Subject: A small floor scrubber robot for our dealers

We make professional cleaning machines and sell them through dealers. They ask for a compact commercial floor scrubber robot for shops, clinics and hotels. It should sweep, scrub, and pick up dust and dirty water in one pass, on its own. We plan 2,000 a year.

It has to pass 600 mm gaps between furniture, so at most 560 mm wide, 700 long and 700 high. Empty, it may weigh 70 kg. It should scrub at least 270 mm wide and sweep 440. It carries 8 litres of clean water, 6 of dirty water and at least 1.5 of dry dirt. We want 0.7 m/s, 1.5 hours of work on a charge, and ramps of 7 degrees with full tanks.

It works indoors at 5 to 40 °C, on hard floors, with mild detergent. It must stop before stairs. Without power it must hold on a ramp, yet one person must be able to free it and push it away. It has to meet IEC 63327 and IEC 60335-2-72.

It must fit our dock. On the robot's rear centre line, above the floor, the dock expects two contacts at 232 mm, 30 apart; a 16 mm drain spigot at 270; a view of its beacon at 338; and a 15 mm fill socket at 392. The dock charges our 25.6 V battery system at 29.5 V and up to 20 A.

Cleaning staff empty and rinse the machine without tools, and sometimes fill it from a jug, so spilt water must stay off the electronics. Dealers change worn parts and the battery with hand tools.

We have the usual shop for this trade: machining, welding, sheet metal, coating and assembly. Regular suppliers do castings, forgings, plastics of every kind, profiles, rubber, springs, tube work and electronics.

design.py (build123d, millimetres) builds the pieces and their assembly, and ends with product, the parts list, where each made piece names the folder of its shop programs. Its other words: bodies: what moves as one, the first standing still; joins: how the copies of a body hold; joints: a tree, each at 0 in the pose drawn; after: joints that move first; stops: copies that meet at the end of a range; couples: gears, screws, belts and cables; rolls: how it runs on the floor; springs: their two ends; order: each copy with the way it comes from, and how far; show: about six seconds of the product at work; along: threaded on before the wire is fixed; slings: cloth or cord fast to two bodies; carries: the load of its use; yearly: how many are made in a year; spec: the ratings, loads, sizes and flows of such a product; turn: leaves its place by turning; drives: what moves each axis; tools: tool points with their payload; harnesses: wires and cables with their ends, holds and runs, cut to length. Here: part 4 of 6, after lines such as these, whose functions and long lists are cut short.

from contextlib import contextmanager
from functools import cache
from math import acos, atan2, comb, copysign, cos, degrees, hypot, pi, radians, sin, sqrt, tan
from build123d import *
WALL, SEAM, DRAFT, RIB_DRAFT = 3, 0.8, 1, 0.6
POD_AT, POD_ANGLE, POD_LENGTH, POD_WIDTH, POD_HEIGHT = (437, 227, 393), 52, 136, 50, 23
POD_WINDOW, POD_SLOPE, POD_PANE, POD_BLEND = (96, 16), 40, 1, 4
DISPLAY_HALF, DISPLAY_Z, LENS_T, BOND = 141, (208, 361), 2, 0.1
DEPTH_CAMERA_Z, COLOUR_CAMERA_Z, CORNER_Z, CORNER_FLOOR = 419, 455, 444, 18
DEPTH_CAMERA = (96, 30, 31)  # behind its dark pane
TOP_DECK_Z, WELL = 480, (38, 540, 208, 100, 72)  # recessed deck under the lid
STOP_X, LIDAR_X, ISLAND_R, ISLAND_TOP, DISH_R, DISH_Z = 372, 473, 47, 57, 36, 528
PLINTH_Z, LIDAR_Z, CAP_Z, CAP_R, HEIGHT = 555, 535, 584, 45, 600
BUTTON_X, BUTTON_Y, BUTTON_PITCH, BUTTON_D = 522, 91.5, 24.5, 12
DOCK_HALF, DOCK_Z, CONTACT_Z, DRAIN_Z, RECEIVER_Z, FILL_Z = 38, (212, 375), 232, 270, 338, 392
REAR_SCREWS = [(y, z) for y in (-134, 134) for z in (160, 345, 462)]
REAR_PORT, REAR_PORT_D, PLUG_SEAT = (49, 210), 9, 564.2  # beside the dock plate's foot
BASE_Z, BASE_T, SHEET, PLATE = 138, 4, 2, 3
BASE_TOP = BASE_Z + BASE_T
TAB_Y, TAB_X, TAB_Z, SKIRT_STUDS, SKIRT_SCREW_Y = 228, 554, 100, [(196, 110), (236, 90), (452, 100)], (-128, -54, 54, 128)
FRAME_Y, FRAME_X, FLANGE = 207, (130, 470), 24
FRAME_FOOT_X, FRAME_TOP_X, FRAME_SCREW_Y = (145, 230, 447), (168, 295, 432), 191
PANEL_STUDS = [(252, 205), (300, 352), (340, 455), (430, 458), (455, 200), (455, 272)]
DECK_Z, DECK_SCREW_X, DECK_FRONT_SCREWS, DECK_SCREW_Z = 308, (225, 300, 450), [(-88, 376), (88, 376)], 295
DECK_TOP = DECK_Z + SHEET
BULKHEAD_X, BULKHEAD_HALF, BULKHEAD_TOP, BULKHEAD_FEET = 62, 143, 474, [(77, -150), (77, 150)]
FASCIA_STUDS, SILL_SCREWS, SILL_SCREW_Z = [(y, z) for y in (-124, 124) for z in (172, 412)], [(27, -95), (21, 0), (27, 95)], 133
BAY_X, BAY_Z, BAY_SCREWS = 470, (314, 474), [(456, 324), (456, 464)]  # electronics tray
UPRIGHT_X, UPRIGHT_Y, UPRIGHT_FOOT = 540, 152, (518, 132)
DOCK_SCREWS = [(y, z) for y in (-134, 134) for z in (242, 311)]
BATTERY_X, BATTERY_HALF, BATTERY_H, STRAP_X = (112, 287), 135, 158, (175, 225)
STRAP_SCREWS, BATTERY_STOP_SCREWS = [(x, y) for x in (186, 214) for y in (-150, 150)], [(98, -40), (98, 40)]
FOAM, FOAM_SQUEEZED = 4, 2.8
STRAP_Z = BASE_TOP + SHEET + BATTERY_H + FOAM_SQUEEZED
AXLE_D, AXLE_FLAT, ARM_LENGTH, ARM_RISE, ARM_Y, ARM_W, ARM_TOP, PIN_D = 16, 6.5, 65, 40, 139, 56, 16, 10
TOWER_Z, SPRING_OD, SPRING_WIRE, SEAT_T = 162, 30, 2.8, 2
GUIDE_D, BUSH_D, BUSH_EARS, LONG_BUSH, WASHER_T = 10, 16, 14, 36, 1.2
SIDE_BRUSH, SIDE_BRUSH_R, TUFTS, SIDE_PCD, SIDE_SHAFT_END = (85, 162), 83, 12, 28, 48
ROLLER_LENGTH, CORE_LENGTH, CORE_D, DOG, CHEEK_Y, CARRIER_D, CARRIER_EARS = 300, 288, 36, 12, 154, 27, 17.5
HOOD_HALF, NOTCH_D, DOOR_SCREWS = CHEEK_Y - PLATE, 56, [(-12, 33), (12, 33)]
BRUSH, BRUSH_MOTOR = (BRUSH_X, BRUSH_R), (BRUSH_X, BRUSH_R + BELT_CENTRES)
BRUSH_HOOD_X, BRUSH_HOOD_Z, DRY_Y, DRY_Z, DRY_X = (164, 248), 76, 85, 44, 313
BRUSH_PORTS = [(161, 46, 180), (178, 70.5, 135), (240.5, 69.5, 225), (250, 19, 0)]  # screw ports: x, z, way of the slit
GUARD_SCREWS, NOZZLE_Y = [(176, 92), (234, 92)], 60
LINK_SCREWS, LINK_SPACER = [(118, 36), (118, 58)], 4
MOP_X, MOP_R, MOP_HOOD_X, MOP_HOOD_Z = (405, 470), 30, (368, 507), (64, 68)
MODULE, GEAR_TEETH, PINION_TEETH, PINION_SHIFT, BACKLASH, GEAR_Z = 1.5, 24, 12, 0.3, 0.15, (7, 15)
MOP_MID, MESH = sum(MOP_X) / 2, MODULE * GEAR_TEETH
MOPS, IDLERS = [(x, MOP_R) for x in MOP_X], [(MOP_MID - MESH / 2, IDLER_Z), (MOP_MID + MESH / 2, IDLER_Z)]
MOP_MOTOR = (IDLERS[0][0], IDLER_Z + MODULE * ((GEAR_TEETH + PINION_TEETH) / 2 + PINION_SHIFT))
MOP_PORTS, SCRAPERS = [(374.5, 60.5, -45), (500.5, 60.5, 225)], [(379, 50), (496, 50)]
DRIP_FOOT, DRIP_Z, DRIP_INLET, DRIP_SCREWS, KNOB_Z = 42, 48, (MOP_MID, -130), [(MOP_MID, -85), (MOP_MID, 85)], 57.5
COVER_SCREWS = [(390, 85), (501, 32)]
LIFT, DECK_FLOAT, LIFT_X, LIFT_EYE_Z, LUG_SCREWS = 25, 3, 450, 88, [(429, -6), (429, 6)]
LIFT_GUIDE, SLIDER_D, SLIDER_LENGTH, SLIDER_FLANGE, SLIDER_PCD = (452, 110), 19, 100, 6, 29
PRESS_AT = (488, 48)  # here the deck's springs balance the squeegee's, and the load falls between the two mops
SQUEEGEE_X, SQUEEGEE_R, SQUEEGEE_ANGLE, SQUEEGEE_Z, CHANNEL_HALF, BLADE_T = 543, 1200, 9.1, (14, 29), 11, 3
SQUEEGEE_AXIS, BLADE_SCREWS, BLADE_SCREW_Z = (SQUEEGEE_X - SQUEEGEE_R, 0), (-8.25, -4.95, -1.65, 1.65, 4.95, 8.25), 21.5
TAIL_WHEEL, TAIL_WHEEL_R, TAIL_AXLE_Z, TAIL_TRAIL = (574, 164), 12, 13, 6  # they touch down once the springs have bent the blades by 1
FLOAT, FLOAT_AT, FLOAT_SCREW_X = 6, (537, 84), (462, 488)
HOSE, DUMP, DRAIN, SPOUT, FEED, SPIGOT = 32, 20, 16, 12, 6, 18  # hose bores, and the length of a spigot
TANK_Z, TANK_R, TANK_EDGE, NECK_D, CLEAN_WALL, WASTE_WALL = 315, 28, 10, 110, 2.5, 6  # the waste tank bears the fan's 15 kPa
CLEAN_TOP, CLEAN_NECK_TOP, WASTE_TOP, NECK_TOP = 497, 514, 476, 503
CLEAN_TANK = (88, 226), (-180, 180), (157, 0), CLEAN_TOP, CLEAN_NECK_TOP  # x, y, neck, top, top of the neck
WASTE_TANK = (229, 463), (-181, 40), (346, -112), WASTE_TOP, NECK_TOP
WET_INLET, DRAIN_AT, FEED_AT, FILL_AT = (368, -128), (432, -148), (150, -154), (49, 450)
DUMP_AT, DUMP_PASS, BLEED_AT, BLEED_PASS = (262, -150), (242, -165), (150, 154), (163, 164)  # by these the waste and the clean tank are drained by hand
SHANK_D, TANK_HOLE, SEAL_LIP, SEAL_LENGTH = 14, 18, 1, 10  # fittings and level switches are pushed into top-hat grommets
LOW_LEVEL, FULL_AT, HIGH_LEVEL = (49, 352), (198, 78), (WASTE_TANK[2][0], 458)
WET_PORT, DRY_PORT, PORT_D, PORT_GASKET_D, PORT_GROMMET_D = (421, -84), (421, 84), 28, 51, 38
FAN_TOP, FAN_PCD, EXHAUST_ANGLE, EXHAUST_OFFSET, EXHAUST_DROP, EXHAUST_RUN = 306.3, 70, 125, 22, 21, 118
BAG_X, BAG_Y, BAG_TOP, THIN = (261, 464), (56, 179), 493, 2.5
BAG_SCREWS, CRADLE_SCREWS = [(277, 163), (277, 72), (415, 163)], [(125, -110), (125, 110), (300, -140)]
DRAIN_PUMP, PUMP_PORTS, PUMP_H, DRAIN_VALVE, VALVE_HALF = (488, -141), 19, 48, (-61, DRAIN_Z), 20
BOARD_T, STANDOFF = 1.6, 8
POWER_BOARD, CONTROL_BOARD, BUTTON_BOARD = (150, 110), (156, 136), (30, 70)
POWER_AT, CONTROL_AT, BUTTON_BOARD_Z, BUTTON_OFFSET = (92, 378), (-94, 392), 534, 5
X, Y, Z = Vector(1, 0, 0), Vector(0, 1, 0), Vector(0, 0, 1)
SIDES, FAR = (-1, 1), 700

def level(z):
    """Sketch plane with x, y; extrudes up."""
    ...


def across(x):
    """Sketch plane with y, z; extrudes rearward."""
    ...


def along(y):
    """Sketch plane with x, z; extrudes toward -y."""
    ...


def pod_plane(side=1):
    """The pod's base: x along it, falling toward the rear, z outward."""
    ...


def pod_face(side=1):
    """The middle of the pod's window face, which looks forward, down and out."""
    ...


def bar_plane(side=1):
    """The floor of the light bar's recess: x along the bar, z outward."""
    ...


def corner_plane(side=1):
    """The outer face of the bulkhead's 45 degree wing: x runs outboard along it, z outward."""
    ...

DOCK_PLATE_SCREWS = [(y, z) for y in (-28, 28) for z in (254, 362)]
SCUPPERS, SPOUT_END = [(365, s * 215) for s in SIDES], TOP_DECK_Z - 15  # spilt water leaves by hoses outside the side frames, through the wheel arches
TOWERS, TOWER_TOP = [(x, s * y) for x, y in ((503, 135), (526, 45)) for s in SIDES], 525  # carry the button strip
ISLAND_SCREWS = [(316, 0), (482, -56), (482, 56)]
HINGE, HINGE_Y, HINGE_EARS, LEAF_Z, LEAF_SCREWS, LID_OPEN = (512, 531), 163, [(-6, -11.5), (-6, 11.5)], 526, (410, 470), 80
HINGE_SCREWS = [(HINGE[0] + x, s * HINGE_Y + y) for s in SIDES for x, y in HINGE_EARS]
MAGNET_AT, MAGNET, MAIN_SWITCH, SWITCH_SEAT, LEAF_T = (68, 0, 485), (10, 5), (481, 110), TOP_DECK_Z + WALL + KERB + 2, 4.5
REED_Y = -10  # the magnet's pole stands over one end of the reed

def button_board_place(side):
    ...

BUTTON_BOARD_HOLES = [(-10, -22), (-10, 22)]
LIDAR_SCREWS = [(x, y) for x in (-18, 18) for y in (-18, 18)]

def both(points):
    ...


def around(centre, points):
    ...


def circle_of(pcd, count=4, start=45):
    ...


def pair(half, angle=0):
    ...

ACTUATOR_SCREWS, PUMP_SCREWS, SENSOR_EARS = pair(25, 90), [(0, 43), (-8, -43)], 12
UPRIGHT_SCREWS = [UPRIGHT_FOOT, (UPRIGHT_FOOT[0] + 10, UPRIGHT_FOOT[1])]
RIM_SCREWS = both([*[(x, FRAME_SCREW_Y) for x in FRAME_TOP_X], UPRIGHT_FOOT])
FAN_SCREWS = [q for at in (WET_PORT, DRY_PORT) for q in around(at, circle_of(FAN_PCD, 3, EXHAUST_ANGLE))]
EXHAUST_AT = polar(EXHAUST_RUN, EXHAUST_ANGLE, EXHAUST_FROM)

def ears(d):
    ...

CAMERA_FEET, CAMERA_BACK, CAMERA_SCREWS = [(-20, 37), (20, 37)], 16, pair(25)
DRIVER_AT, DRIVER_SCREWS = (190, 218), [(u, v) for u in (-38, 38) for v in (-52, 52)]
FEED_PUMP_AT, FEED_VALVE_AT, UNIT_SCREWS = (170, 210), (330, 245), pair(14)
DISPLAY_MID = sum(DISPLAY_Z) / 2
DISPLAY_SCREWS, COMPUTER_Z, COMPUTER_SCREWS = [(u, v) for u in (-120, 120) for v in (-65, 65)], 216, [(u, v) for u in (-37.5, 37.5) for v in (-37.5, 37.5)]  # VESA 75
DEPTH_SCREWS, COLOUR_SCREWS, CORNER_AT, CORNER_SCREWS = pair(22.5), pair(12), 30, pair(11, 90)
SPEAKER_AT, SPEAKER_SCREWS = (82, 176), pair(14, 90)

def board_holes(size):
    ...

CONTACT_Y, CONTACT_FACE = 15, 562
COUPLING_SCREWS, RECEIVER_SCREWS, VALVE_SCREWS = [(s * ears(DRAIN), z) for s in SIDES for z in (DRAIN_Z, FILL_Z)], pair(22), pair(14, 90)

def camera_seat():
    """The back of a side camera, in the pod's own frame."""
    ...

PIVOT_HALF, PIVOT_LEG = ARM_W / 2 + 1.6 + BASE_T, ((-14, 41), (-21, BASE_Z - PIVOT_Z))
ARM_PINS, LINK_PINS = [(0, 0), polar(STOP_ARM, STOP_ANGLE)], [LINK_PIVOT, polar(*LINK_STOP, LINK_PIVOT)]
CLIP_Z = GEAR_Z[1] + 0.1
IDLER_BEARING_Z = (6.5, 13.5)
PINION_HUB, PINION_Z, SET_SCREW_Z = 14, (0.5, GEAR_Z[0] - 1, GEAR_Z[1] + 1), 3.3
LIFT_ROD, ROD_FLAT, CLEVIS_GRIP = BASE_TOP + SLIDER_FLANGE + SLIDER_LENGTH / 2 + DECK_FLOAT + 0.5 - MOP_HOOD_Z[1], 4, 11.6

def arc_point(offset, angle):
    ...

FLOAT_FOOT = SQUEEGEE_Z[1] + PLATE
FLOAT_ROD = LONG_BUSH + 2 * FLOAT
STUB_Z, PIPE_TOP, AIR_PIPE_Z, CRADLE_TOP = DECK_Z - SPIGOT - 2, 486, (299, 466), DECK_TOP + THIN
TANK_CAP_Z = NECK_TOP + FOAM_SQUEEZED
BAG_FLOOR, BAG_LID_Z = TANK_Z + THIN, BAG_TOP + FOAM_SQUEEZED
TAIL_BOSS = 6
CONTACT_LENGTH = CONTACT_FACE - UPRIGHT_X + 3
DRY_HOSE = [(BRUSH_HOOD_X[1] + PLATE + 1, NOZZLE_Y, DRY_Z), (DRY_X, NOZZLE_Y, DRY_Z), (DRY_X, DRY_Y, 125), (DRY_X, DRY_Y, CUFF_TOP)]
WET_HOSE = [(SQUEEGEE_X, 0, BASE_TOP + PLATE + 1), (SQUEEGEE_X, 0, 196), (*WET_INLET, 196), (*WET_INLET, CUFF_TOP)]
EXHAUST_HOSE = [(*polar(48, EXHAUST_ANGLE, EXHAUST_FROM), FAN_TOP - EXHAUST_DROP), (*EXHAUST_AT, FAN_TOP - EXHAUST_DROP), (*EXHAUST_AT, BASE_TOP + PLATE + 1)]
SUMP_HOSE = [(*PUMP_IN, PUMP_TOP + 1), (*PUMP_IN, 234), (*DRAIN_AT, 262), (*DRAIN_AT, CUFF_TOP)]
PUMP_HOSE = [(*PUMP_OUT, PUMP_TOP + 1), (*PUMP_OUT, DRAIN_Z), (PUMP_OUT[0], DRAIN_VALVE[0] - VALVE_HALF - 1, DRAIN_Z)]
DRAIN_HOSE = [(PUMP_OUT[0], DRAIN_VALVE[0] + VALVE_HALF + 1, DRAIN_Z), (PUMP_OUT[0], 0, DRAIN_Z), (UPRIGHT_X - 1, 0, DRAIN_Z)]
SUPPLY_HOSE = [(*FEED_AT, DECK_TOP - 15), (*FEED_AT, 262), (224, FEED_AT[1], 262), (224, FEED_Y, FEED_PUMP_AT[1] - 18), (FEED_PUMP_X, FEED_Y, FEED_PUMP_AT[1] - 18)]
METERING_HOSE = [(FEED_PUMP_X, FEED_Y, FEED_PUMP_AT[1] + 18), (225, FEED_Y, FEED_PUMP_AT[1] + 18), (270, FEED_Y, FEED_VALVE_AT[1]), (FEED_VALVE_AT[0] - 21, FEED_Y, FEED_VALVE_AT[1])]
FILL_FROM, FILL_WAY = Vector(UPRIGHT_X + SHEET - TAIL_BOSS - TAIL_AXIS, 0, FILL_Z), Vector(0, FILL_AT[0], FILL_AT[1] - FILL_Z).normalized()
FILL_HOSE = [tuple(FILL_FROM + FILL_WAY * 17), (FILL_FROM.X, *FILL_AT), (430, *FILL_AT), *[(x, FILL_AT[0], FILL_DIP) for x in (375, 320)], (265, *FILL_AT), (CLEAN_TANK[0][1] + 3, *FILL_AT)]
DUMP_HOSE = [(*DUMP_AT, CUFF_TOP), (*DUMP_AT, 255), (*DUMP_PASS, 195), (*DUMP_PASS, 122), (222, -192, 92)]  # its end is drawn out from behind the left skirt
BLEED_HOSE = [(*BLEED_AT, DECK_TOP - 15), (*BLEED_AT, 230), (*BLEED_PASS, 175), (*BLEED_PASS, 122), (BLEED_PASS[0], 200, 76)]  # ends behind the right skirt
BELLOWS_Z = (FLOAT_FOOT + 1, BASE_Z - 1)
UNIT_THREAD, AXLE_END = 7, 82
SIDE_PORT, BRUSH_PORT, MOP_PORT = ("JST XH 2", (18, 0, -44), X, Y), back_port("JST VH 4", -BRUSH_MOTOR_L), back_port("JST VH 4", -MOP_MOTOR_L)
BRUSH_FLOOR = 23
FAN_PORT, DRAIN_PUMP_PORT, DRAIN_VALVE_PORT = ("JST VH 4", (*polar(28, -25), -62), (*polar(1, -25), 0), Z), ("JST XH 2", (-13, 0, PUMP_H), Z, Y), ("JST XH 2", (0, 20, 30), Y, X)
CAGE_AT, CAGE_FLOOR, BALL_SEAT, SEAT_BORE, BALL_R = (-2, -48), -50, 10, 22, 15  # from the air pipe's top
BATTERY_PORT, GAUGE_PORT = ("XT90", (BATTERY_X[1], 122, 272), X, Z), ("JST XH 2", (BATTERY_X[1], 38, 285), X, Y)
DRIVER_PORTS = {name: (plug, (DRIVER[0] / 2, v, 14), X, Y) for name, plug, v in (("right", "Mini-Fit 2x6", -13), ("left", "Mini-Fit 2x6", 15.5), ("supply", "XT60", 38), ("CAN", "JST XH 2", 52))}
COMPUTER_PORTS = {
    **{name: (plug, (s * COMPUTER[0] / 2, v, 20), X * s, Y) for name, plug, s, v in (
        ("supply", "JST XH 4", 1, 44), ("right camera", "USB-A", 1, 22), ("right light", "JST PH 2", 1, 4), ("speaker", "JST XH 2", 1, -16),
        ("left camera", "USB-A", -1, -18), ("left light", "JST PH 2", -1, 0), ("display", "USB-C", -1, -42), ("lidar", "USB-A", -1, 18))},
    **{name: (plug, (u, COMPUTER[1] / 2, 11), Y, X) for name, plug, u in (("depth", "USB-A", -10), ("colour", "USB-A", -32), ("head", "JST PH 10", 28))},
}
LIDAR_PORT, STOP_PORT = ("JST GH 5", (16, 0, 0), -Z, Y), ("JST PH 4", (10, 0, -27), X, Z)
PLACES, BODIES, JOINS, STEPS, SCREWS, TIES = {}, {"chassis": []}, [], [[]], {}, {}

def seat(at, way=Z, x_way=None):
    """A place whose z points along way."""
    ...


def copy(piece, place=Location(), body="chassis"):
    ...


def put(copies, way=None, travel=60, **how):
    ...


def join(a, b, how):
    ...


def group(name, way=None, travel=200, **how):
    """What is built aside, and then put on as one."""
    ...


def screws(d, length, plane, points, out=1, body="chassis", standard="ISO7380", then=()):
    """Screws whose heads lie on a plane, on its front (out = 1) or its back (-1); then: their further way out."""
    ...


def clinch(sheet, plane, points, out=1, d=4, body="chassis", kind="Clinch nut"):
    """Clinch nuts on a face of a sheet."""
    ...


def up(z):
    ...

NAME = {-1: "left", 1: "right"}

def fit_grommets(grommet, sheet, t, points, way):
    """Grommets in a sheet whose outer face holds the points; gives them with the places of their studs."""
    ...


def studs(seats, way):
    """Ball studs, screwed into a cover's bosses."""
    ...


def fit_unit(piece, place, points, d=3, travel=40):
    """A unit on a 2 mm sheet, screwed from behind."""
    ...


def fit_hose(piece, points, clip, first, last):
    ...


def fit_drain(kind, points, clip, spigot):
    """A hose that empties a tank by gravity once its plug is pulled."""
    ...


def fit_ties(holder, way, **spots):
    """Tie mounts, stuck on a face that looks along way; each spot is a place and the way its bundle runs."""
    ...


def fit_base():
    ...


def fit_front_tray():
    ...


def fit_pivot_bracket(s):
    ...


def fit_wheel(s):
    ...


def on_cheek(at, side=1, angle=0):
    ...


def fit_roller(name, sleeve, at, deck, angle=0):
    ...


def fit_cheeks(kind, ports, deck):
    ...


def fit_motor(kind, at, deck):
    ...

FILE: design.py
def fit_brush_deck():
    deck, wall = "brush deck", BRUSH_HOOD_X[1]
    with group(deck, -Z, 150):
        hood = put(copy("Brush hood", body=deck))
        join(put(copy("Brush flap", seat((wall - 6, 0, 0.5), X), deck), -Z, 30), hood, "glue")
        nozzle = seat((wall, NOZZLE_Y, DRY_Z), X)
        put(copy("Brush nozzle", nozzle, deck), X)
        screws(4, 8, nozzle * up(PLATE), pair(ears(HOSE)), body=deck)
        for s in SIDES:
            put(copy(f"{NAME[s].title()} link", body=deck), X)
            screws(4, 8, across(wall + PLATE), [(s * y, z) for y, z in LINK_SCREWS], body=deck)
        fit_cheeks("Brush", BRUSH_PORTS, deck)
        fit_roller("brush roller", "Brush sleeve", BRUSH, deck)
        put([copy("Thumb screw", on_cheek(BRUSH, -1) * Pos(*q, PLATE), deck) for q in DOOR_SCREWS], -Y, 8)
        shaft = fit_motor("Brush", BRUSH_MOTOR, deck)
        join(put(copy("Small pulley", on_cheek(BRUSH_MOTOR), "brush rotor"), Y, 20), shaft, "glue")  # retaining compound; the flat carries the torque
        put(copy("Large pulley", on_cheek(BRUSH), "brush roller"), Y, 20)
        put(copy("Spindle clip", on_cheek(BRUSH) * up(CLIP_Z), "brush roller"), -X, 15)
        put(copy("Belt", on_cheek(BRUSH), deck), in_place="wound")  # goes on together with the large pulley, and is then tensioned
        put(copy("Belt guard", on_cheek((0, 0)), deck), Y, 30)
        screws(3, 6, along(CHEEK_Y + PLATE), GUARD_SCREWS, -1, deck)
    for s in SIDES:
        pins = [seat((x, s * (ARM_Y - PIVOT_HALF + BASE_T), z), Y * -s, Z) for x, z in LINK_PINS]
        put([copy("Link spacer", place * up(BASE_T)) for place in pins], -Z, 70)
        put([copy("Clevis pin", place) for place in pins], path=[[0, s * 18, 0], [0, 0, -80]])
        put([copy("Spindle clip", place * up(CLEVIS_GRIP)) for place in pins], -Z, 70)


def meshed(driver, teeth, angle, follower):
    """The angle at which an idler or a mop gear meshes with its driver."""
    way = degrees(atan2(follower[1] - driver[1], follower[0] - driver[0]))
    return way + 180 - (angle - way) * teeth / GEAR_TEETH + 180 / GEAR_TEETH


def fit_wet_deck():
    deck, (under, top) = "wet deck", MOP_HOOD_Z
    for x, y in both([LIFT_GUIDE]):
        put(copy("Deck bearing", seat((x, y, BASE_TOP + SLIDER_FLANGE), -Z)), Z)
        screws(4, 10, Pos(x, y, BASE_TOP + SLIDER_FLANGE), circle_of(SLIDER_PCD))
    actuator = Pos(LIFT_X, 0, BASE_TOP)
    put([copy("Actuator case", actuator), copy("Actuator rod", actuator, "actuator")], Z, 80)
    screws(4, 8, actuator * up(BASE_T), ACTUATOR_SCREWS)
    for riser in (Pos(SQUEEGEE_X, 0, BASE_TOP) * Rot(0, 0, 90), Pos(*EXHAUST_AT, BASE_TOP)):
        outlet = put(copy("Hose coupling", riser), Z)
        screws(4, 8, riser * up(PLATE), pair(ears(HOSE)))
    join(put(copy("Muffler", seat((*EXHAUST_AT, BASE_Z - 2), -Z)), -Z, 25), outlet, "glue")  # the damp air leaves under the base plate
    idler_angles = [meshed(MOP_MOTOR, PINION_TEETH, 0, IDLERS[0])]
    idler_angles.append(meshed(IDLERS[0], GEAR_TEETH, idler_angles[0], IDLERS[1]))
    put([copy("Spring seat", seat((*at, BASE_Z), -Z)) for at in both([PRESS_AT])], -Z)
    screws(4, 6, level(BASE_Z - SEAT_T), both([PRESS_AT]), -1)
    with group(deck, -Z, 240):
        put(copy("Mop hood", body=deck))
        put([copy("Lift rod", Pos(*at, top), deck) for at in both([LIFT_GUIDE])], Z)
        screws(5, 12, level(under), both([LIFT_GUIDE]), -1, deck)
        with group("drip bar", -Z, 60):
            put(copy("Drip bar", Pos(MOP_MID, 0), deck))
            for s in SIDES:
                put(copy("Drip plug", on_cheek((MOP_MID, DRIP_Z), s) * up(-PLATE - 0.3), deck), Y * s, 10)
        screws(4, 10, level(top), DRIP_SCREWS, body=deck)
        put(copy("Drip fitting", Pos(*DRIP_INLET, top), deck), Z, 15)
        put([copy("Spring seat", Pos(*at, top), deck) for at in both([PRESS_AT])], Z)
        screws(4, 6, level(top + SEAT_T), both([PRESS_AT]), body=deck)
        for s in SIDES:
            put(copy("Squeegee arm", Pos(0, s * FLOAT_AT[1], top), deck), Z)
            screws(4, 8, level(top + PLATE), [(x, s * FLOAT_AT[1]) for x in FLOAT_SCREW_X], body=deck)
            bush = seat((FLOAT_AT[0], s * FLOAT_AT[1], top + 2 * PLATE), -Z, Y)  # hangs through the arm, near the blades' drag
            put(copy("Long bush", bush, deck), Z)
            screws(3, 6, bush, pair(BUSH_EARS), -1, deck)
        fit_cheeks("Mop", MOP_PORTS, deck)
        pins = [on_cheek(mop, -1) * Pos(*q, -PLATE) for mop in MOPS for q in DOOR_SCREWS]
        put([join(copy("Door pin", place, deck), "Mop idle cheek-1", "press") for place in pins], -Y, 12)
        put([copy("Scraper bar", seat((x, 0, z), Y), deck) for x, z in SCRAPERS], -Z)
        for s in SIDES:
            screws(3, 8, along(s * CHEEK_Y), SCRAPERS, -s, deck)
        fit_motor("Mop", MOP_MOTOR, deck)
        put(copy("Pinion", on_cheek(MOP_MOTOR), "mop rotor"), Y, 20)
        put(copy("Set screw", on_cheek(MOP_MOTOR) * seat((0, -6.5, SET_SCREW_Z), -Y), "mop rotor"), Z, 20)
        put(copy("Lift lug", body=deck), Z)
        screws(4, 8, level(top + PLATE), LUG_SCREWS, body=deck)
        for name, mop, idler, angle in zip(("front", "rear"), MOPS, IDLERS, idler_angles):
            turn = meshed(idler, GEAR_TEETH, angle, mop) % (360 / GEAR_TEETH)
            fit_roller(f"{name} mop", "Mop sleeve", mop, deck, turn)
            put(copy("Mop gear", on_cheek(mop, 1, turn), f"{name} mop"), Y, 20)
            put(copy("Spindle clip", on_cheek(mop, 1, turn) * up(CLIP_Z), f"{name} mop"), -Plane(on_cheek(mop, 1, turn)).x_dir, 15)
            with group(f"{name} idler", Y, 20):
                rings = on_cheek(idler) * up(IDLER_BEARING_Z[0])
                outer, _ = put([copy("Bearing outer ring", rings, f"{name} idler"), copy("Bearing inner ring", rings, deck)])
                join(put(copy("Idler gear", on_cheek(idler, 1, angle), f"{name} idler"), Y, 20), outer, "overmould")
                put(copy("Idler stud", on_cheek(idler), deck), -Y, 20)
            screws(5, 16, along(CHEEK_Y + IDLER_BEARING_Z[1]), [idler], -1, deck)  # tightened to 1.5 N m with thread locker: half of what the cheek's thread bears
        put(copy("Gear cover", on_cheek((0, 0)), deck), Y, 30)
        screws(3, 6, along(CHEEK_Y + PLATE), COVER_SCREWS, -1, deck)
        put(copy("Door knob", on_cheek((MOP_MID, KNOB_Z), -1) * up(PLATE), deck), -Y, 15)  # clamps both doors on their pins, and lies clear behind the tyre
        fit_squeegee()
        put([copy("Deck spring", Pos(*at, top + SEAT_T), deck) for at in both([PRESS_AT])], Z, 70)
    put([copy("Stop washer", Pos(*at, top + LIFT_ROD), deck) for at in both([LIFT_GUIDE])], Z)
    screws(5, 12, level(top + LIFT_ROD + WASHER_T), both([LIFT_GUIDE]), body=deck)
    eye = seat((LIFT_X + ROD_FLAT, 0, LIFT_EYE_Z), -X)
    put(copy("Clevis pin", eye, "actuator"), path=[[69, 0, 0], [0, 0, -100]])
    put(copy("Spindle clip", eye * up(CLEVIS_GRIP), "actuator"), path=[[0, -24, 0], [72, 0, 0], [0, 0, -100]])


def fit_squeegee():
    body, rods = "squeegee", both([FLOAT_AT])
    with group(body, -Z, 90):
        put(copy("Squeegee body", body=body))
        put([copy("Float rod", Pos(*at, FLOAT_FOOT), body) for at in rods], Z)
        screws(5, 12, level(SQUEEGEE_Z[1]), rods, -1, body)
        for piece, way in (("Front blade", -X), ("Rear blade", X), ("Rear strip", X)):
            put(copy(piece, body=body), way, 80)
        axes, half = [Pos(*arc_point(0, angle), BLADE_SCREW_Z) * Rot(0, 0, angle) * Rot(0, 90, 0) for angle in BLADE_SCREWS], CHANNEL_HALF + BLADE_T + SHEET
        with group("front strip", -X, 80):
            strip = put(copy("Front strip", body=body))
            for axis in axes:
                clinch(strip, axis * up(-half), [(0, 0)], -1, body=body, kind="Stainless clinch nut")
        for axis in axes:
            screws(4, 35, axis * up(half), [(0, 0)], body=body)
        for s, at in zip(SIDES, both([TAIL_WHEEL])):
            wheel = copy("Tail wheel", Pos(at[0] + TAIL_TRAIL, at[1], TAIL_AXLE_Z), f"{NAME[s]} tail wheel")
            put([copy("Tail stem", Pos(*at), body), copy("Tail fork", Pos(*at), f"{NAME[s]} tail fork"), wheel], -Z, 20)
            put(copy("Dome nut", Pos(*at, FLOAT_FOOT), body), Z, 15)
        put([copy("Squeegee spring", Pos(*at, FLOAT_FOOT), "wet deck") for at in rods], Z, 70)
    put([copy("Stop washer", Pos(*at, FLOAT_FOOT + FLOAT_ROD), body) for at in rods], Z, 20)
    screws(5, 12, level(FLOAT_FOOT + FLOAT_ROD + WASHER_T), rods, body=body)


def fit_stretch_hose():
    hose = put(copy("Stretch hose", Pos(SQUEEGEE_X, 0, BELLOWS_Z[0])), in_place="threaded")
    join(hose, "Hose coupling-1", "press")  # its lower cuff grips the squeegee's spigot likewise
    join(put(copy("Hose clip", Pos(SQUEEGEE_X, 0, BELLOWS_Z[1] - 12)), in_place="opened"), hose, "clamp")


def fit_battery():
    put(copy("Battery tray"), Z)
    put(copy("Battery"), Z)
    put(copy("Battery stop"), -X, 30)
    screws(4, 6, level(BASE_TOP + SHEET), BATTERY_STOP_SCREWS)
    with group("strap", Z, 180):
        strap = put(copy("Battery strap"))
        join(put(copy("Battery pad", Pos(sum(STRAP_X) / 2, 0, STRAP_Z - FOAM)), -Z, 180), strap, "glue")
    screws(4, 8, level(BASE_TOP + 2 * SHEET), STRAP_SCREWS)
    pump = Pos(*DRAIN_PUMP, BASE_TOP)
    put(copy("Drain pump", pump), Z, 90)
    screws(4, 8, pump * up(BASE_T), PUMP_SCREWS)


def on_frame(at, side):
    """On a side frame's inner face, with x rearward."""
    return seat((at[0], side * (FRAME_Y - SHEET), at[1]), Y * -side)


def camera_base(side):
    return pod_plane(side).location * Rot(0, 0, 90 - 90 * side)


def fit_side_frame(s):
    with group(f"{NAME[s]} frame", Y * s, 60):
        frame = put(copy(f"{NAME[s].title()} frame"))
        clinch(frame, level(TOP_DECK_Z - SHEET), [(x, s * FRAME_SCREW_Y) for x in FRAME_TOP_X], -1)
        clinch(frame, camera_base(s) * up(FRAME_Y - POD_AT[1] - SHEET), CAMERA_FEET, -1)
    for x in FRAME_FOOT_X:
        screws(4, 6, level(BASE_TOP + SHEET), [(x, s * FRAME_SCREW_Y)], then=(Z * 70, Y * s * -40, Z * 300))
    fit_ties(frame, Y * s, **{f"{NAME[s]}_{end}": ((x, s * FRAME_Y, 280), X) for end, x in (("flank", 330), ("cheek", 190))})
    if s > 0:
        fit_unit("Wheel driver", on_frame(DRIVER_AT, s), DRIVER_SCREWS, 4, 10)
        fit_ties(frame, -Y, right_hub=((305, FRAME_Y - SHEET, 210), X), left_hub=((305, FRAME_Y - SHEET, 235), X))
    else:
        fit_unit("Feed pump", on_frame(FEED_PUMP_AT, s), UNIT_SCREWS, 4, 5)
        fit_unit("Feed valve", on_frame(FEED_VALVE_AT, s), UNIT_SCREWS, 4)
        fit_hose("Metering hose", METERING_HOSE, "Feed clip", "Feed pump-1", "Feed valve-1")
        fit_ties(frame, -Y, lidar_rear=((400, -FRAME_Y, 325), X), lidar_front=((190, -FRAME_Y, 315), X))


def fit_side_camera(s):
    base = camera_base(s)
    with group(f"{NAME[s]} camera", Y * s, 40):
        put(copy("Camera bracket", base))
        fit_unit("Side camera", base * camera_seat().location, CAMERA_SCREWS)
    screws(4, 6, base * up(FRAME_Y - POD_AT[1] + SHEET), CAMERA_FEET)


def fit_tank_deck():
    with group("tank deck", path=[[10, 0, 0], [0, 0, 108], [510, 0, 0]]):
        deck = put(copy("Tank deck"))
        clinch(deck, across(BULKHEAD_X + 2 * SHEET), DECK_FRONT_SCREWS)
        clinch(deck, level(DECK_Z), BAG_SCREWS + CRADLE_SCREWS, -1)
        for s in SIDES:
            clinch(deck, along(s * (FRAME_Y - 2 * SHEET)), [(x, DECK_SCREW_Z) for x in DECK_SCREW_X], s)
        fit_ties(deck, -Z, battery=((450, 143, DECK_Z), X), power_rear=((440, 172, DECK_Z), X), power_middle=((330, 170, DECK_Z), X), power_front=((150, 184, DECK_Z), X),
                 signal_rear=((452, -180, DECK_Z), X), signal_middle=((375, -180, DECK_Z), X), signal_front=((235, -185, DECK_Z), X), gauge=((390, 22, DECK_Z), X))
        put([join(copy("Feed socket", Pos(*at, DECK_TOP)), deck, "snap") for at in (FEED_AT, BLEED_AT)], Z)
        join(put(copy("Port grommet", Pos(*WET_PORT, DECK_Z)), Z, 20), deck, "snap")
        for name, at in (("Fan", WET_PORT), ("Dust fan", DRY_PORT)):
            fan = Pos(*at, FAN_TOP) * Rot(0, 0, EXHAUST_ANGLE)
            join(put(copy("Fan gasket", fan), -Z), deck, "glue")
            put([copy(f"{name} housing", fan), copy(f"{name} impeller", fan, name.lower())], -Z)
        screws(4, 8, level(DECK_TOP), FAN_SCREWS)
        put(copy("Tank cradle"), Z)
        screws(4, 8, level(CRADLE_TOP), CRADLE_SCREWS)
    for s in SIDES:
        screws(4, 6, along(s * FRAME_Y), [(x, DECK_SCREW_Z) for x in DECK_SCREW_X], -s)
        fit_side_camera(s)
    screws(4, 6, across(BULKHEAD_X), DECK_FRONT_SCREWS, -1)
    fit_hose("Supply hose", SUPPLY_HOSE, "Feed clip", "Feed socket-1", "Feed pump-1")
    fit_drain("Bleed", BLEED_HOSE, "Feed clip", "Feed socket-2")
    fit_hose("Exhaust hose", EXHAUST_HOSE, "Hose clip", "Fan housing-1", "Hose coupling-2")


def on_bulkhead(y, z):
    return seat((BULKHEAD_X, y, z), -X, -Y)


def fit_bulkhead():
    with group("bulkhead", -X, 320):
        bulkhead = put(copy("Bulkhead"))
        fit_unit("Computer", seat((BULKHEAD_X + SHEET, 0, COMPUTER_Z), X), COMPUTER_SCREWS)
        fit_unit("Display", on_bulkhead(0, DISPLAY_MID), DISPLAY_SCREWS)
        fit_unit("Depth camera", on_bulkhead(0, DEPTH_CAMERA_Z), DEPTH_SCREWS)
        join(put(copy("Camera window", on_bulkhead(0, DEPTH_CAMERA_Z) * up(DEPTH_CAMERA[2] + BOND)), -X, 10), "Depth camera-1", "glue")
        fit_unit("Colour camera", on_bulkhead(0, COLOUR_CAMERA_Z), COLOUR_SCREWS)
        fit_unit("Speaker", on_bulkhead(*SPEAKER_AT), SPEAKER_SCREWS)
        for s in SIDES:
            fit_unit("Corner sensor", corner_plane(s).location * Pos(CORNER_AT, 0) * Rot(0, 0, 90 + 90 * s), CORNER_SCREWS)
        join(put(copy("Lid switch", seat((BULKHEAD_X + SHEET, REED_Y, BULKHEAD_TOP - 4), X)), X), bulkhead, "glue")
        spots = (("head", 28, 335, Z), ("colour", -32, 365, Z), ("brow_left", -90, 396, Y), ("brow_right", 90, 396, Y), ("left_shoulder", -127, 199, Y), ("right_shoulder", 127, 237, Y))
        fit_ties(bulkhead, X, **{name: ((BULKHEAD_X + SHEET, y, z), run) for name, y, z, run in spots})
    screws(4, 6, level(BASE_TOP + SHEET), BULKHEAD_FEET)


def board_place(at):
    return seat((BAY_X + STANDOFF, *at), X)


def fit_rear_bay():
    with group("electronics", X, 60):
        tray = put(copy("Electronics tray"))
        for s in SIDES:
            clinch(tray, along(s * (FRAME_Y - 2 * SHEET)), BAY_SCREWS, s)
        join(put(copy("Tray grommet", seat((BAY_X, *FILL_AT), X)), X, 20), tray, "snap")
        fit_ties(tray, -X, fork=((BAY_X, 42, 405), Z))
        for piece, size, at in (("Power board", POWER_BOARD, POWER_AT), ("Control board", CONTROL_BOARD, CONTROL_AT)):
            put([join(copy("Standoff", seat((BAY_X, *q), X)), tray, "press") for q in around(at, board_holes(size))], -X, 12)  # clinched by their heads
            put(copy(piece, board_place(at)), X)
            screws(3, 6, board_place(at) * up(BOARD_T), board_holes(size))
    for s in SIDES:
        screws(4, 6, along(s * FRAME_Y), BAY_SCREWS, -s)
        with group(f"{NAME[s]} upright", X, 60):
            upright = put(copy("Rear upright", up((TOP_DECK_Z + BASE_TOP) / 2) * Rot(90 - 90 * s, 0, 0)))
            clinch(upright, across(UPRIGHT_X - SHEET), [(y, z) for y, z in REAR_SCREWS + DOCK_SCREWS if s * y > 0], -1)
            clinch(upright, level(TOP_DECK_Z - SHEET), [(UPRIGHT_FOOT[0], s * UPRIGHT_FOOT[1])], -1)
        screws(4, 6, level(BASE_TOP + SHEET), [(x, s * y) for x, y in UPRIGHT_SCREWS])
    back = UPRIGHT_X + SHEET
    with group("dock", X, 60):
        bracket = put(copy("Dock bracket"))
        clinch(bracket, across(UPRIGHT_X), COUPLING_SCREWS, -1)
        clinch(bracket, across(UPRIGHT_X), around((0, RECEIVER_Z), RECEIVER_SCREWS), -1, 3)
        with group("contacts", X, 30):
            holder = put(copy("Contact block", up(CONTACT_Z)))
            put([join(copy("Charge contact", seat((CONTACT_FACE, s * CONTACT_Y, CONTACT_Z), -X)), holder, "glue") for s in SIDES], X, 30)
        screws(4.2, 13, across(UPRIGHT_X), [(0, CONTACT_Z)], -1)
        screws(4, 8, across(CONTACT_FACE - CONTACT_LENGTH - 0.8), [(s * CONTACT_Y, CONTACT_Z) for s in SIDES], -1)
        for piece, z in (("Drain coupling", DRAIN_Z), ("Fill coupling", FILL_Z)):
            put(copy(piece, seat((back, 0, z), X)), X)
        screws(4, 8, across(back + PLATE), COUPLING_SCREWS)
        put(copy("Hose tail", seat((back - TAIL_BOSS, 0, FILL_Z), -X, FILL_WAY)), -X, 10)
        put(copy("Dock receiver", seat((back, 0, RECEIVER_Z), X)), X)
        screws(3, 8, seat((back + BASE_T, 0, RECEIVER_Z), X), RECEIVER_SCREWS)
        put(copy("Dock plate"), X)
        screws(4.2, 13, across(UPRIGHT_X), DOCK_PLATE_SCREWS, -1)
        fit_unit("Drain valve", seat((UPRIGHT_X, *DRAIN_VALVE), -X, -Y), VALVE_SCREWS, 4)
    screws(4, 6, across(back), DOCK_SCREWS)
    fit_hose("Pump hose", PUMP_HOSE, "Drain clip", "Drain pump-1", "Drain valve-1")
    fit_hose("Drain hose", DRAIN_HOSE, "Drain clip", "Drain valve-1", "Drain coupling-1")
    fit_hose("Fill hose", FILL_HOSE, "Fill clamp", "Hose tail-1", "Fill fitting-1")
    join(put(copy("Fill sleeve"), in_place="threaded"), "Hose tail-1", "press")  # slid down the hose onto the tail's collar


def fit_covers():
    seats = fit_grommets("Peg grommet", "Bulkhead-1", SHEET, [(BULKHEAD_X, y, z) for y, z in FASCIA_STUDS], -X)
    with group("front", path=[[-12, 0, 0], [-300, 0, -12]]):  # it slides in along the rim's sloping edge
        fascia = put(copy("Fascia"))
        join(put(copy("Display lens"), -X), fascia, "glue")
        put(copy("Sill"), -X, 120)
        for x, y in SILL_SCREWS:
            screws(2.9, 9.5, across(x + WALL), [(y, SILL_SCREW_Z)])
        studs(seats, -X)
    for s in SIDES:
        seats = fit_grommets("Peg grommet", f"{NAME[s].title()} frame-1", SHEET, [(x, s * FRAME_Y, z) for x, z in PANEL_STUDS], Y * s)
        with group(f"{NAME[s]} flank", Y * s, 110):
            panel = put(copy(f"{NAME[s].title()} panel"))
            bar = join(put(copy("Light bar", bar_plane(s).location * up(BOND)), Y * s), panel, "glue")
            join(put(copy("LED strip", bar_plane(s).location * up(BOND)), Y * -s, 20), bar, "glue")
            join(put(copy("Pod window", pod_face(s).location * up(-POD_PANE)), Y * s), panel, "glue")
            studs(seats, Y * s)


def fit_sealed(piece, tank, place):
    """A fitting or a level switch in its grommet; place lies on the tank's outside and looks outward."""
    way, turn = Plane(place).z_dir, 0 if piece == "Level sensor" else 180
    grommet = join(put(copy(tank.replace("-1", " grommet"), place), way, 20), tank, "snap")
    join(put(copy(piece, place * up(SEAL_LIP) * Rot(turn, 0, 0)), way, 35), grommet, "snap")


def fit_tanks():
    join(put(copy("Port gasket", Pos(*DRY_PORT, DECK_TOP)), Z, 180), "Tank deck-1", "glue")
    with group("clean tank", Z):
        tank = join(put(copy("Clean tank")), "Tank cradle-1", "rests")
        for at in (FEED_AT, BLEED_AT):
            fit_sealed("Tank fitting", tank, seat((*at, TANK_Z), -Z))
        fit_sealed("Fill fitting", tank, seat((CLEAN_TANK[0][1], *FILL_AT), X))
        fit_sealed("Level sensor", tank, seat((CLEAN_TANK[0][1], *LOW_LEVEL), X, Z))
        fit_sealed("Level sensor", tank, Pos(*FULL_AT, CLEAN_TOP) * Rot(0, 0, -25))
    with group("waste tank", Z):
        tank = join(put(copy("Waste tank")), "Tank cradle-1", "rests")  # it stays in, and is rinsed through its mouth
        for piece, at in (("Inlet pipe", WET_INLET), ("Drain pipe", DRAIN_AT), ("Dump pipe", DUMP_AT)):
            join(put(copy(piece, Pos(*at, STUB_Z)), -Z, 160), tank, "weld")  # hot-air welds
        pipe = join(put(copy("Air pipe", Pos(*WET_PORT, AIR_PIPE_Z[0])), -Z, 170), tank, "weld")
        head = Pos(*WET_PORT, AIR_PIPE_Z[1])
        put([join(copy("Float valve", head), pipe, "press"), copy("Float ball", head * Pos(*CAGE_AT, CAGE_FLOOR + BALL_R), "float ball")], Z, 100)  # pulls off for rinsing
        fit_sealed("Level sensor", tank, seat((HIGH_LEVEL[0], WASTE_TANK[1][1], HIGH_LEVEL[1]), Y))
    box = put(copy("Bag box"), Z, 200)
    screws(4, 10, level(TANK_Z), BAG_SCREWS)
    fit_hose("Dry hose", DRY_HOSE, "Hose clip", "Brush nozzle-1", box)
    fit_hose("Wet hose", WET_HOSE, "Hose clip", "Hose coupling-1", "Inlet pipe-1")
    fit_hose("Sump hose", SUMP_HOSE, "Drain clip", "Drain pump-1", "Drain pipe-1")
    fit_drain("Dump", DUMP_HOSE, "Drain clip", "Dump pipe-1")

def fit_top():
    with group("top", Z, 120):
        rim = put(copy("Top rim"))
        fit_ties(rim, -Z, stop=((492, 38, TOP_DECK_Z), X), keys=((528, 0, TOP_DECK_Z), Y), lidar_top=((486, -118, TOP_DECK_Z), Y))
        join(put(copy("Main switch", Pos(*MAIN_SWITCH, SWITCH_SEAT) * Rot(0, 0, 90)), Z), rim, "snap")
        with group("island", Z, 80):
            put(copy("Island"))
            put(copy("Stop button", Pos(STOP_X, 0, DISH_Z)), Z)
            put(copy("Stop nut", Pos(STOP_X, 0, DISH_Z - THIN - 5)), -Z)
            lidar = put(copy("Lidar", Pos(LIDAR_X, 0, LIDAR_Z)), Z)
            screws(3, 8, Pos(LIDAR_X, 0, LIDAR_Z - THIN), LIDAR_SCREWS, -1)
            join(put(copy("Lidar cap", Pos(LIDAR_X, 0)), Z), lidar, "glue")
        screws(4.2, 13, level(TOP_DECK_Z), ISLAND_SCREWS, -1)
    screws(4, 8, level(TOP_DECK_Z + WALL), RIM_SCREWS)
    put([join(copy("Scupper hose", Pos(*at) * Rot(0, 0, 90 - 90 * s)), rim, "press") for s, at in zip(SIDES, SCUPPERS)], in_place="threaded")
    put([join(copy(piece, up(TOP_DECK_Z + WALL)), rim, "glue") for piece in ("Tank collar", "Mouth collar")], Z)
    fit_consumables()
    with group("lid", Z, 130):
        lid = put(copy("Lid", body="lid"))
        join(put(copy("Magnet", Pos(*MAGNET_AT), "lid"), -Z), lid, "glue")
        for s in SIDES:
            hinge = Pos(HINGE[0], s * HINGE_Y, HINGE[1])
            put([copy("Hinge base", hinge), copy("Hinge arm", hinge, "lid")], -Z)
        screws(4.2, 13, level(LEAF_Z - LEAF_T), both([(x, HINGE_Y) for x in LEAF_SCREWS]), -1, "lid")
    screws(4.2, 13, level(TOP_DECK_Z + WALL + PLATE), HINGE_SCREWS)
    seats = fit_grommets("Peg grommet", rim, SHEET, [(x, y, TOWER_TOP) for x, y in TOWERS], Z)
    with group("button strip", Z, 100):
        put(copy("Button strip"))
        studs(seats, Z)
        for s in SIDES:
            place = button_board_place(s)
            with group(f"{NAME[s]} buttons", -Z, 50):
                panel = put(copy("Button board", place))
                put([join(copy("Push button", place * Pos(BUTTON_OFFSET, k * BUTTON_PITCH, BOARD_T)), panel, "solder") for k in (-1, 0, 1)], Z, 10)
            screws(2.9, 8, place, BUTTON_BOARD_HOLES, -1)


def fit_last():
    panel = put(copy("Rear panel"), X)
    join(put(copy("Port plug", seat((PLUG_SEAT, *REAR_PORT), X)), X, 10), panel, "snap")
    screws(4, 8, across(UPRIGHT_X + WALL), REAR_SCREWS)
    for s, at in zip(SIDES, both([SIDE_BRUSH])):
        body = f"{NAME[s]} side brush"
        for piece in ("Side brush hub", "Side brush"):
            put(copy(piece, Pos(*at) * Rot(0, 0, -90 * s), body), -Z)
        screws(3, 30, level(BRUSH_FLOOR), [at], -1, body, "ISO4762")
        seats = fit_grommets("Skirt grommet", "Base plate-1", BASE_T, [(x, s * TAB_Y, z) for x, z in SKIRT_STUDS], Y * s)
        with group(f"{NAME[s]} skirt", Y * s, 60):  # pulls off by hand, for the rollers, the drain hoses and the brakes' release knobs
            put(copy(f"{NAME[s].title()} skirt"))
            studs(seats, Y * s)


def fit_consumables():
    join(put(copy("Dust bag"), Z, 190), "Bag box-1", "press")  # bag and filter grip their spigots by rubber collars
    join(put(copy("Filter", Pos(*DRY_PORT, BAG_FLOOR)), Z, 190), "Bag box-1", "press")
    with group("bag lid", Z, 60):
        lid = put(copy("Bag lid"))
        join(join(put(copy("Bag lid seal", up(BAG_LID_Z - FOAM)), -Z, 20), lid, "glue"), "Bag box-1", "rests")  # drawn as the suction presses it
    join(put(copy("Debris basket"), Z), "Inlet pipe-1", "press")
    with group("tank cap", Z, 60):
        cap = put(copy("Tank cap"))
        join(join(put(copy("Tank cap seal", up(TANK_CAP_Z - FOAM)), -Z, 30), cap, "glue"), "Waste tank-1", "rests")
    join(put(copy("Vented cap", Pos(*CLEAN_TANK[2], CLEAN_NECK_TOP)), Z), "Clean tank-1", "press")


fit_base()
fit_front_tray()
for hand in SIDES:
    fit_pivot_bracket(hand)
fit_brush_deck()
for hand in SIDES:
    fit_wheel(hand)
fit_wet_deck()
fit_stretch_hose()
fit_battery()
for hand in SIDES:
    fit_side_frame(hand)
fit_bulkhead()
fit_tank_deck()
fit_tanks()
fit_rear_bay()
fit_top()
fit_covers()
fit_last()


# ================================================================ wiring
# BAT    25.6 V, 28 A at the most, battery to power board in AWG8 behind the pack's 40 A fuse.
#        The pack's management board counts the charge at its own shunt, and reports it to the controller on CAN.
# DOCK   29.5 V 20 A, through a 25 A fuse and an ideal diode: it charges a flat pack, and off the dock the contacts are dead.
# SAFE   BAT behind relays K1 and K2. Each coil hangs on one contact of the stop button and on a switch of the controller, which drops it for
#        a cliff or a bump that the wheel driver doesn't answer, and reads both contacts back. K1 closes first, and charges the drivers' capacitors
#        through 11 ohms and a transistor that the stop button's second contact holds on; K2 follows 0.3 s later. A diode across each contact takes
#        braking energy back to the pack, and a suppressor clamps the rail if the pack has cut off. SAFE feeds, each by its own fuse:
#        WHEELS 15 A: wheel driver, from which each hub motor has one cable with its phases, Hall sensors, encoder and brake; the brakes close when this rail drops,
#        and a knob on each hub frees them by hand;
#        FAN 7.5 A, DUST 7.5 A, BRUSH 5 A, MOP 7.5 A: brushless motors with their own drivers, set by PWM and read by FG;
#        AUX 3 A: control board, with H-bridges for both side brushes and the lift, and switches for feed pump, feed valve, drain pump and drain valve.
# ON     BAT behind a 3 A fuse and the main switch: relay coils, the control board's converter, and the computer, which feeds display, lidar, four cameras,
#        corner sensors, lid switch, speaker and light bars.
# +5V    1 A from the converter: controller, cliff, carpet, bumper, level and docking sensors, whose outputs are open collectors; +3V3 for the keys.
def sensor_pins(*signals):
    return [net for signal in signals for net in ("+5V", "GND", signal)]


BRUSHLESS = {"J3": "FAN", "J12": "DUST", "J4": "BRUSH", "J5": "MOP"}
LINK = ["AUX", "GND", "ON", "GND", "CANH", "CANL", *[name + line for name in BRUSHLESS.values() for line in ("_PWM", "_FG")], "RUN1", "RUN2", "VBAT_SENSE", "MID_SENSE", "DOCK_SENSE", "GND"]
POWER_PINS = {"J1": ["GND", "BAT"], "J2": ["GND", "WHEELS"], **{ref: [name, "GND", name + "_PWM", name + "_FG"] for ref, name in BRUSHLESS.items()},
              "J6": ["ON", "GND", "CANH", "CANL"], "J7": ["STANDBY", "ON"], "J8": ["ON", "STOP1", "ON", "STOP2"], "J9": ["GND", "DOCK"], "J10": LINK, "J11": ["CANH", "CANL"]}
CONTROL_PINS = {"J1": [*sensor_pins("CLIFF1", "CLIFF2", "CLIFF3", "CLIFF4", "CARPET", "BUMPER1", "BUMPER2"), None], "J2": ["LEFT_A", "LEFT_B", "RIGHT_A", "RIGHT_B"],
                "J3": ["AUX", "FEED_LOW", "AUX", "VALVE_LOW"], "J4": ["AUX", "DRAIN_LOW", "AUX", "DUMP_LOW"], "J5": ["LIFT_A", "LIFT_B", None], "J6": ["+5V", "GND", "DOCK1", "DOCK2"],
                "J7": ["+3V3", "GND", "KEY1", "KEY2", "KEY3"], "J8": LINK, "J9": sensor_pins("LEVEL1", "LEVEL2", "LEVEL3"), "J11": ["+3V3", "GND", "KEY4", "KEY5", "KEY6"],
                "J13": ["CANH", "CANL"]}
HARNESSES, CONTROL, HUB_CABLE_D = [], "Control board-1", 6.3
COLOURS = {"GND": "black", "CANH": "yellow", "CANL": "green", "+3V3": "orange", **dict.fromkeys(("+5V", "+12V", "BAT", "DOCK", "WHEELS", *BRUSHLESS.values(), "AUX", "ON"), "red")}


def place_of(name):
    piece, number = name.rsplit("-", 1)
    return Plane(PLACES[piece][int(number) - 1])


def figures(vector):
    return [round(v, 3) + 0 for v in vector]


def plug(name, port, **more):
    (by, at, out, row), here = port, place_of(name)
    turn = lambda way: figures(here.from_local_coords(tuple(way)) - here.origin)
    return {"on": name, "by": by, "at": figures(here.from_local_coords(at)), "out": turn(out), "row": turn(row), "keyed": f"label {name}", **more}


def on_board(ref, name="Power board-1"):
    return {"board": name, "ref": ref, "keyed": f"label {ref}"}


def ties(**bundles):
    """Cable ties on their mounts, each round a bundle of the given diameter."""
    mounts = {name: place_of(TIES[name]) for name in bundles}
    return {name: {"tie": TIES[name], "at": figures(mounts[name].offset(5 + d / 2).origin), "along": figures(mounts[name].x_dir)} for name, d in bundles.items()}


def leads(nets, start, end, size="AWG26", amps=0.05, first=1, onto=1):
    """Wires from pin first of one end, in order, to pin onto of the other."""
    return [[net, f"{start}.{first + k}", f"{end}.{onto + k}", f"{size} {COLOURS.get(net, ('brown', 'blue', 'white', 'grey', 'violet')[(onto + k - 1) % 5])}", amps] for k, net in enumerate(nets) if net]


def harness(name, after, ends, runs, holds=None, **conductors):
    """A run is its start, its free length, the points it is led by, and its end."""
    HARNESSES.append({"name": name, "after": after, "ends": ends, "holds": holds or {}, "runs": runs, **conductors})


def sleeved(*via):
    return {"via": list(via), "cover": "braid"}


def twisted(*via):
    return {"via": list(via), "cover": "twisted"}


def link(name, after, start, end, way, nets, size="AWG26", amps=0.05, holds=None):
    harness(name, after, {"a": start, "b": end}, [sleeved("a", *way, "b") if holds or way[0] > 140 else ["a", *way, "b"]], holds, wires=leads(nets, "a", "b", size, amps))


def usb(start, end, amps):
    return [{"kind": "USB cable", "d": 3, "from": start, "to": end, "amps": amps}]


def computer(port):
    return plug("Computer-1", COMPUTER_PORTS[port])


def wire_power():
    harness("Battery", "@electronics", {"pack": plug("Battery-1", BATTERY_PORT), "board": on_board("J1")},
            [["pack", 155, [370, 138, 284], "battery"], ["battery", 170, [488, 122, 268], [488, 78, 256], "board"]], ties(battery=12),
            wires=leads(POWER_PINS["J1"], "pack", "board", "AWG8 silicone", 28))
    motors = [wire for ref, end, size, amps in (("J3", "fan", "AWG16", 4.9), ("J12", "dust", "AWG16", 4.9), ("J4", "roller", "AWG20 flex", 3.2), ("J5", "mops", "AWG16 flex", 4))
              for wire in leads(POWER_PINS[ref][:-2], ref, end, size, amps) + leads(POWER_PINS[ref], ref, end, "AWG22 flex", 0.01)[-2:]]
    harness("Drives", "@electronics",
            {**{ref: on_board(ref) for ref in ("J2", *BRUSHLESS, "J6", "J11")}, "driver": plug("Wheel driver-1", DRIVER_PORTS["supply"]), "bus": plug("Wheel driver-1", DRIVER_PORTS["CAN"]),
             "fan": plug("Fan housing-1", FAN_PORT), "dust": plug("Dust fan housing-1", FAN_PORT), "roller": plug("Brush motor-1", BRUSH_PORT), "mops": plug("Mop motor-1", MOP_PORT),
             "computer": computer("supply")},
            [["J2", 185, [520, 88, 325], [508, 150, 304], "power_rear"], ["J3", 160, [514, 108, 326], [503, 156, 304], "power_rear"], ["J12", 140, [510, 126, 328], [500, 162, 304], "power_rear"],
             ["J4", 125, [508, 143, 326], [496, 168, 302], "power_rear"], ["J5", 110, [504, 160, 324], [488, 172, 301], "power_rear"],
             ["J6", 170, [506, 168, 380], [500, 176, 315], "power_rear"], twisted("J11", 155, [503, 172, 368], [497, 184, 318], "power_rear"),
             sleeved("power_rear", 290, [398, 166, 280], [384, 110, 250], [392, 20, 244], "fan"), ["power_rear", 125, [404, 170, 282], [408, 150, 248], "dust"],
             sleeved("power_rear", 340, [390, 165, 280], [380, 95, 205], [382, 66, 160], [382, 64, 130], [378, 35, 118], "mop"), sleeved("mop", 165, [379, -48, 120], [402, -62, 100], [418, -28, 90], "mops"),
             sleeved("power_rear", 380, [382, 168, 282], [370, 95, 205], [373, 66, 160], [372, 62, 128], [345, 34, 118], "brush"), sleeved("brush", 115, [235, 8, 120], [208, 16, 105], "roller"),
             sleeved("power_rear", 115, "power_middle"), ["power_middle", 105, [285, 182, 272], "driver"], twisted("power_middle", 100, [280, 183, 284], "bus"),
             sleeved("power_middle", 190, "power_front"), sleeved("power_front", 175, [110, 172, 292], [88, 110, 268], "computer")],
            ties(power_rear=14, power_middle=8, power_front=4, mop=5, brush=4),
            wires=[*motors, *leads(POWER_PINS["J2"], "J2", "driver", "AWG14 silicone", 8), *leads(POWER_PINS["J11"], "J11", "bus"),
                   *leads(POWER_PINS["J6"][:2], "J6", "computer", "AWG22", 1.5), *leads(POWER_PINS["J6"][2:], "J6", "computer", first=3, onto=3)])
    harness("Gauge", "@electronics", {"pack": plug("Battery-1", GAUGE_PORT), "board": on_board("J13", CONTROL)},
            [twisted("pack", 115, [340, 34, 292], "gauge"), twisted("gauge", 185, [465, 10, 298], [500, -12, 305], [506, -34, 328], "board")], ties(gauge=3),
            wires=leads(CONTROL_PINS["J13"], "pack", "board"))
    terminal = CONTACT_FACE - CONTACT_LENGTH
    rings = {end: {"on": f"Charge contact-{n}", "by": "ring M4", "at": [terminal, s * CONTACT_Y, CONTACT_Z], "out": [0, 0.6, 0.8], "row": [-1, 0, 0]} for end, n, s in (("minus", 1, -1), ("plus", 2, 1))}
    harness("Charging", "@dock", {"board": on_board("J9"), **rings},
            [["board", 130, [514, 27, 320], [520, 24, 275], [530, 10, 251], "minus"], ["board", 115, [517, 33, 320], [528, 35, 275], "plus"]],
            wires=[["GND", "board.1", "minus.1", "AWG12 silicone black", 20], ["DOCK", "board.2", "plus.1", "AWG12 silicone red", 20]])
    link("Board link", "@electronics", on_board("J10"), on_board("J8", CONTROL), [118, [508, 36, 419], [509, 0, 404], [508, -24, 396]], LINK, "AWG24", 1)
    link("Main switch", "@top", on_board("J7"), plug("Main switch-1", ("flag", (0, -2.6, -15), -Y, X), pitch=7), [90, [504, 125, 425], [504, 112, 458]], POWER_PINS["J7"], "AWG22", 2)
    link("Stop button", "@top", plug("Stop button-1", STOP_PORT), on_board("J8"), [130, [430, 4, 496], [455, 14, 476], "stop", 100, [520, 50, 460], [514, 63, 436]], POWER_PINS["J8"], "AWG24", holds=ties(stop=4))


def wire_wheels():
    cores = [[net, str(pin), str(pin), colour, amps] for pin, (net, colour, amps) in enumerate(
        [("U", "yellow 1 mm2", 5), ("V", "green 1 mm2", 5), ("W", "blue 1 mm2", 5), ("+5V", "red", 0.1), ("GND", "black", 0.1), ("A", "white", 0.01), ("B", "grey", 0.01),
         ("HALL_U", "brown", 0.01), ("HALL_V", "pink", 0.01), ("HALL_W", "blue", 0.01), ("BRAKE_A", "orange", 0.4), ("BRAKE_B", "violet", 0.4)], 1)]
    for n, name, length, way in ((1, "left", 455, [[340, -75, 94], [340, -55, 140], [352, -44, 190], [368, 5, 218], [355, 80, 226], [362, 150, 232], [338, 190, 235]]),
                         (2, "right", 330, [[340, 75, 94], [340, 55, 140], [346, 68, 188], [360, 140, 210], [338, 190, 210]])):
        harness(f"{name.title()} wheel", "Wheel driver-1", {"hub": plug(f"Hub stator-{n}", ("lead", (0, -AXLE_END, 0), -Y, X)), "driver": plug("Wheel driver-1", DRIVER_PORTS[name])},
                [["hub", length, *way, f"{name}_hub"], [f"{name}_hub", 57, "driver"]], ties(**{f"{name}_hub": HUB_CABLE_D}),
                cables=[{"kind": "3x1 + 9x0.14 flex motor cable", "d": HUB_CABLE_D, "from": "hub", "to": "driver", "cores": cores}])
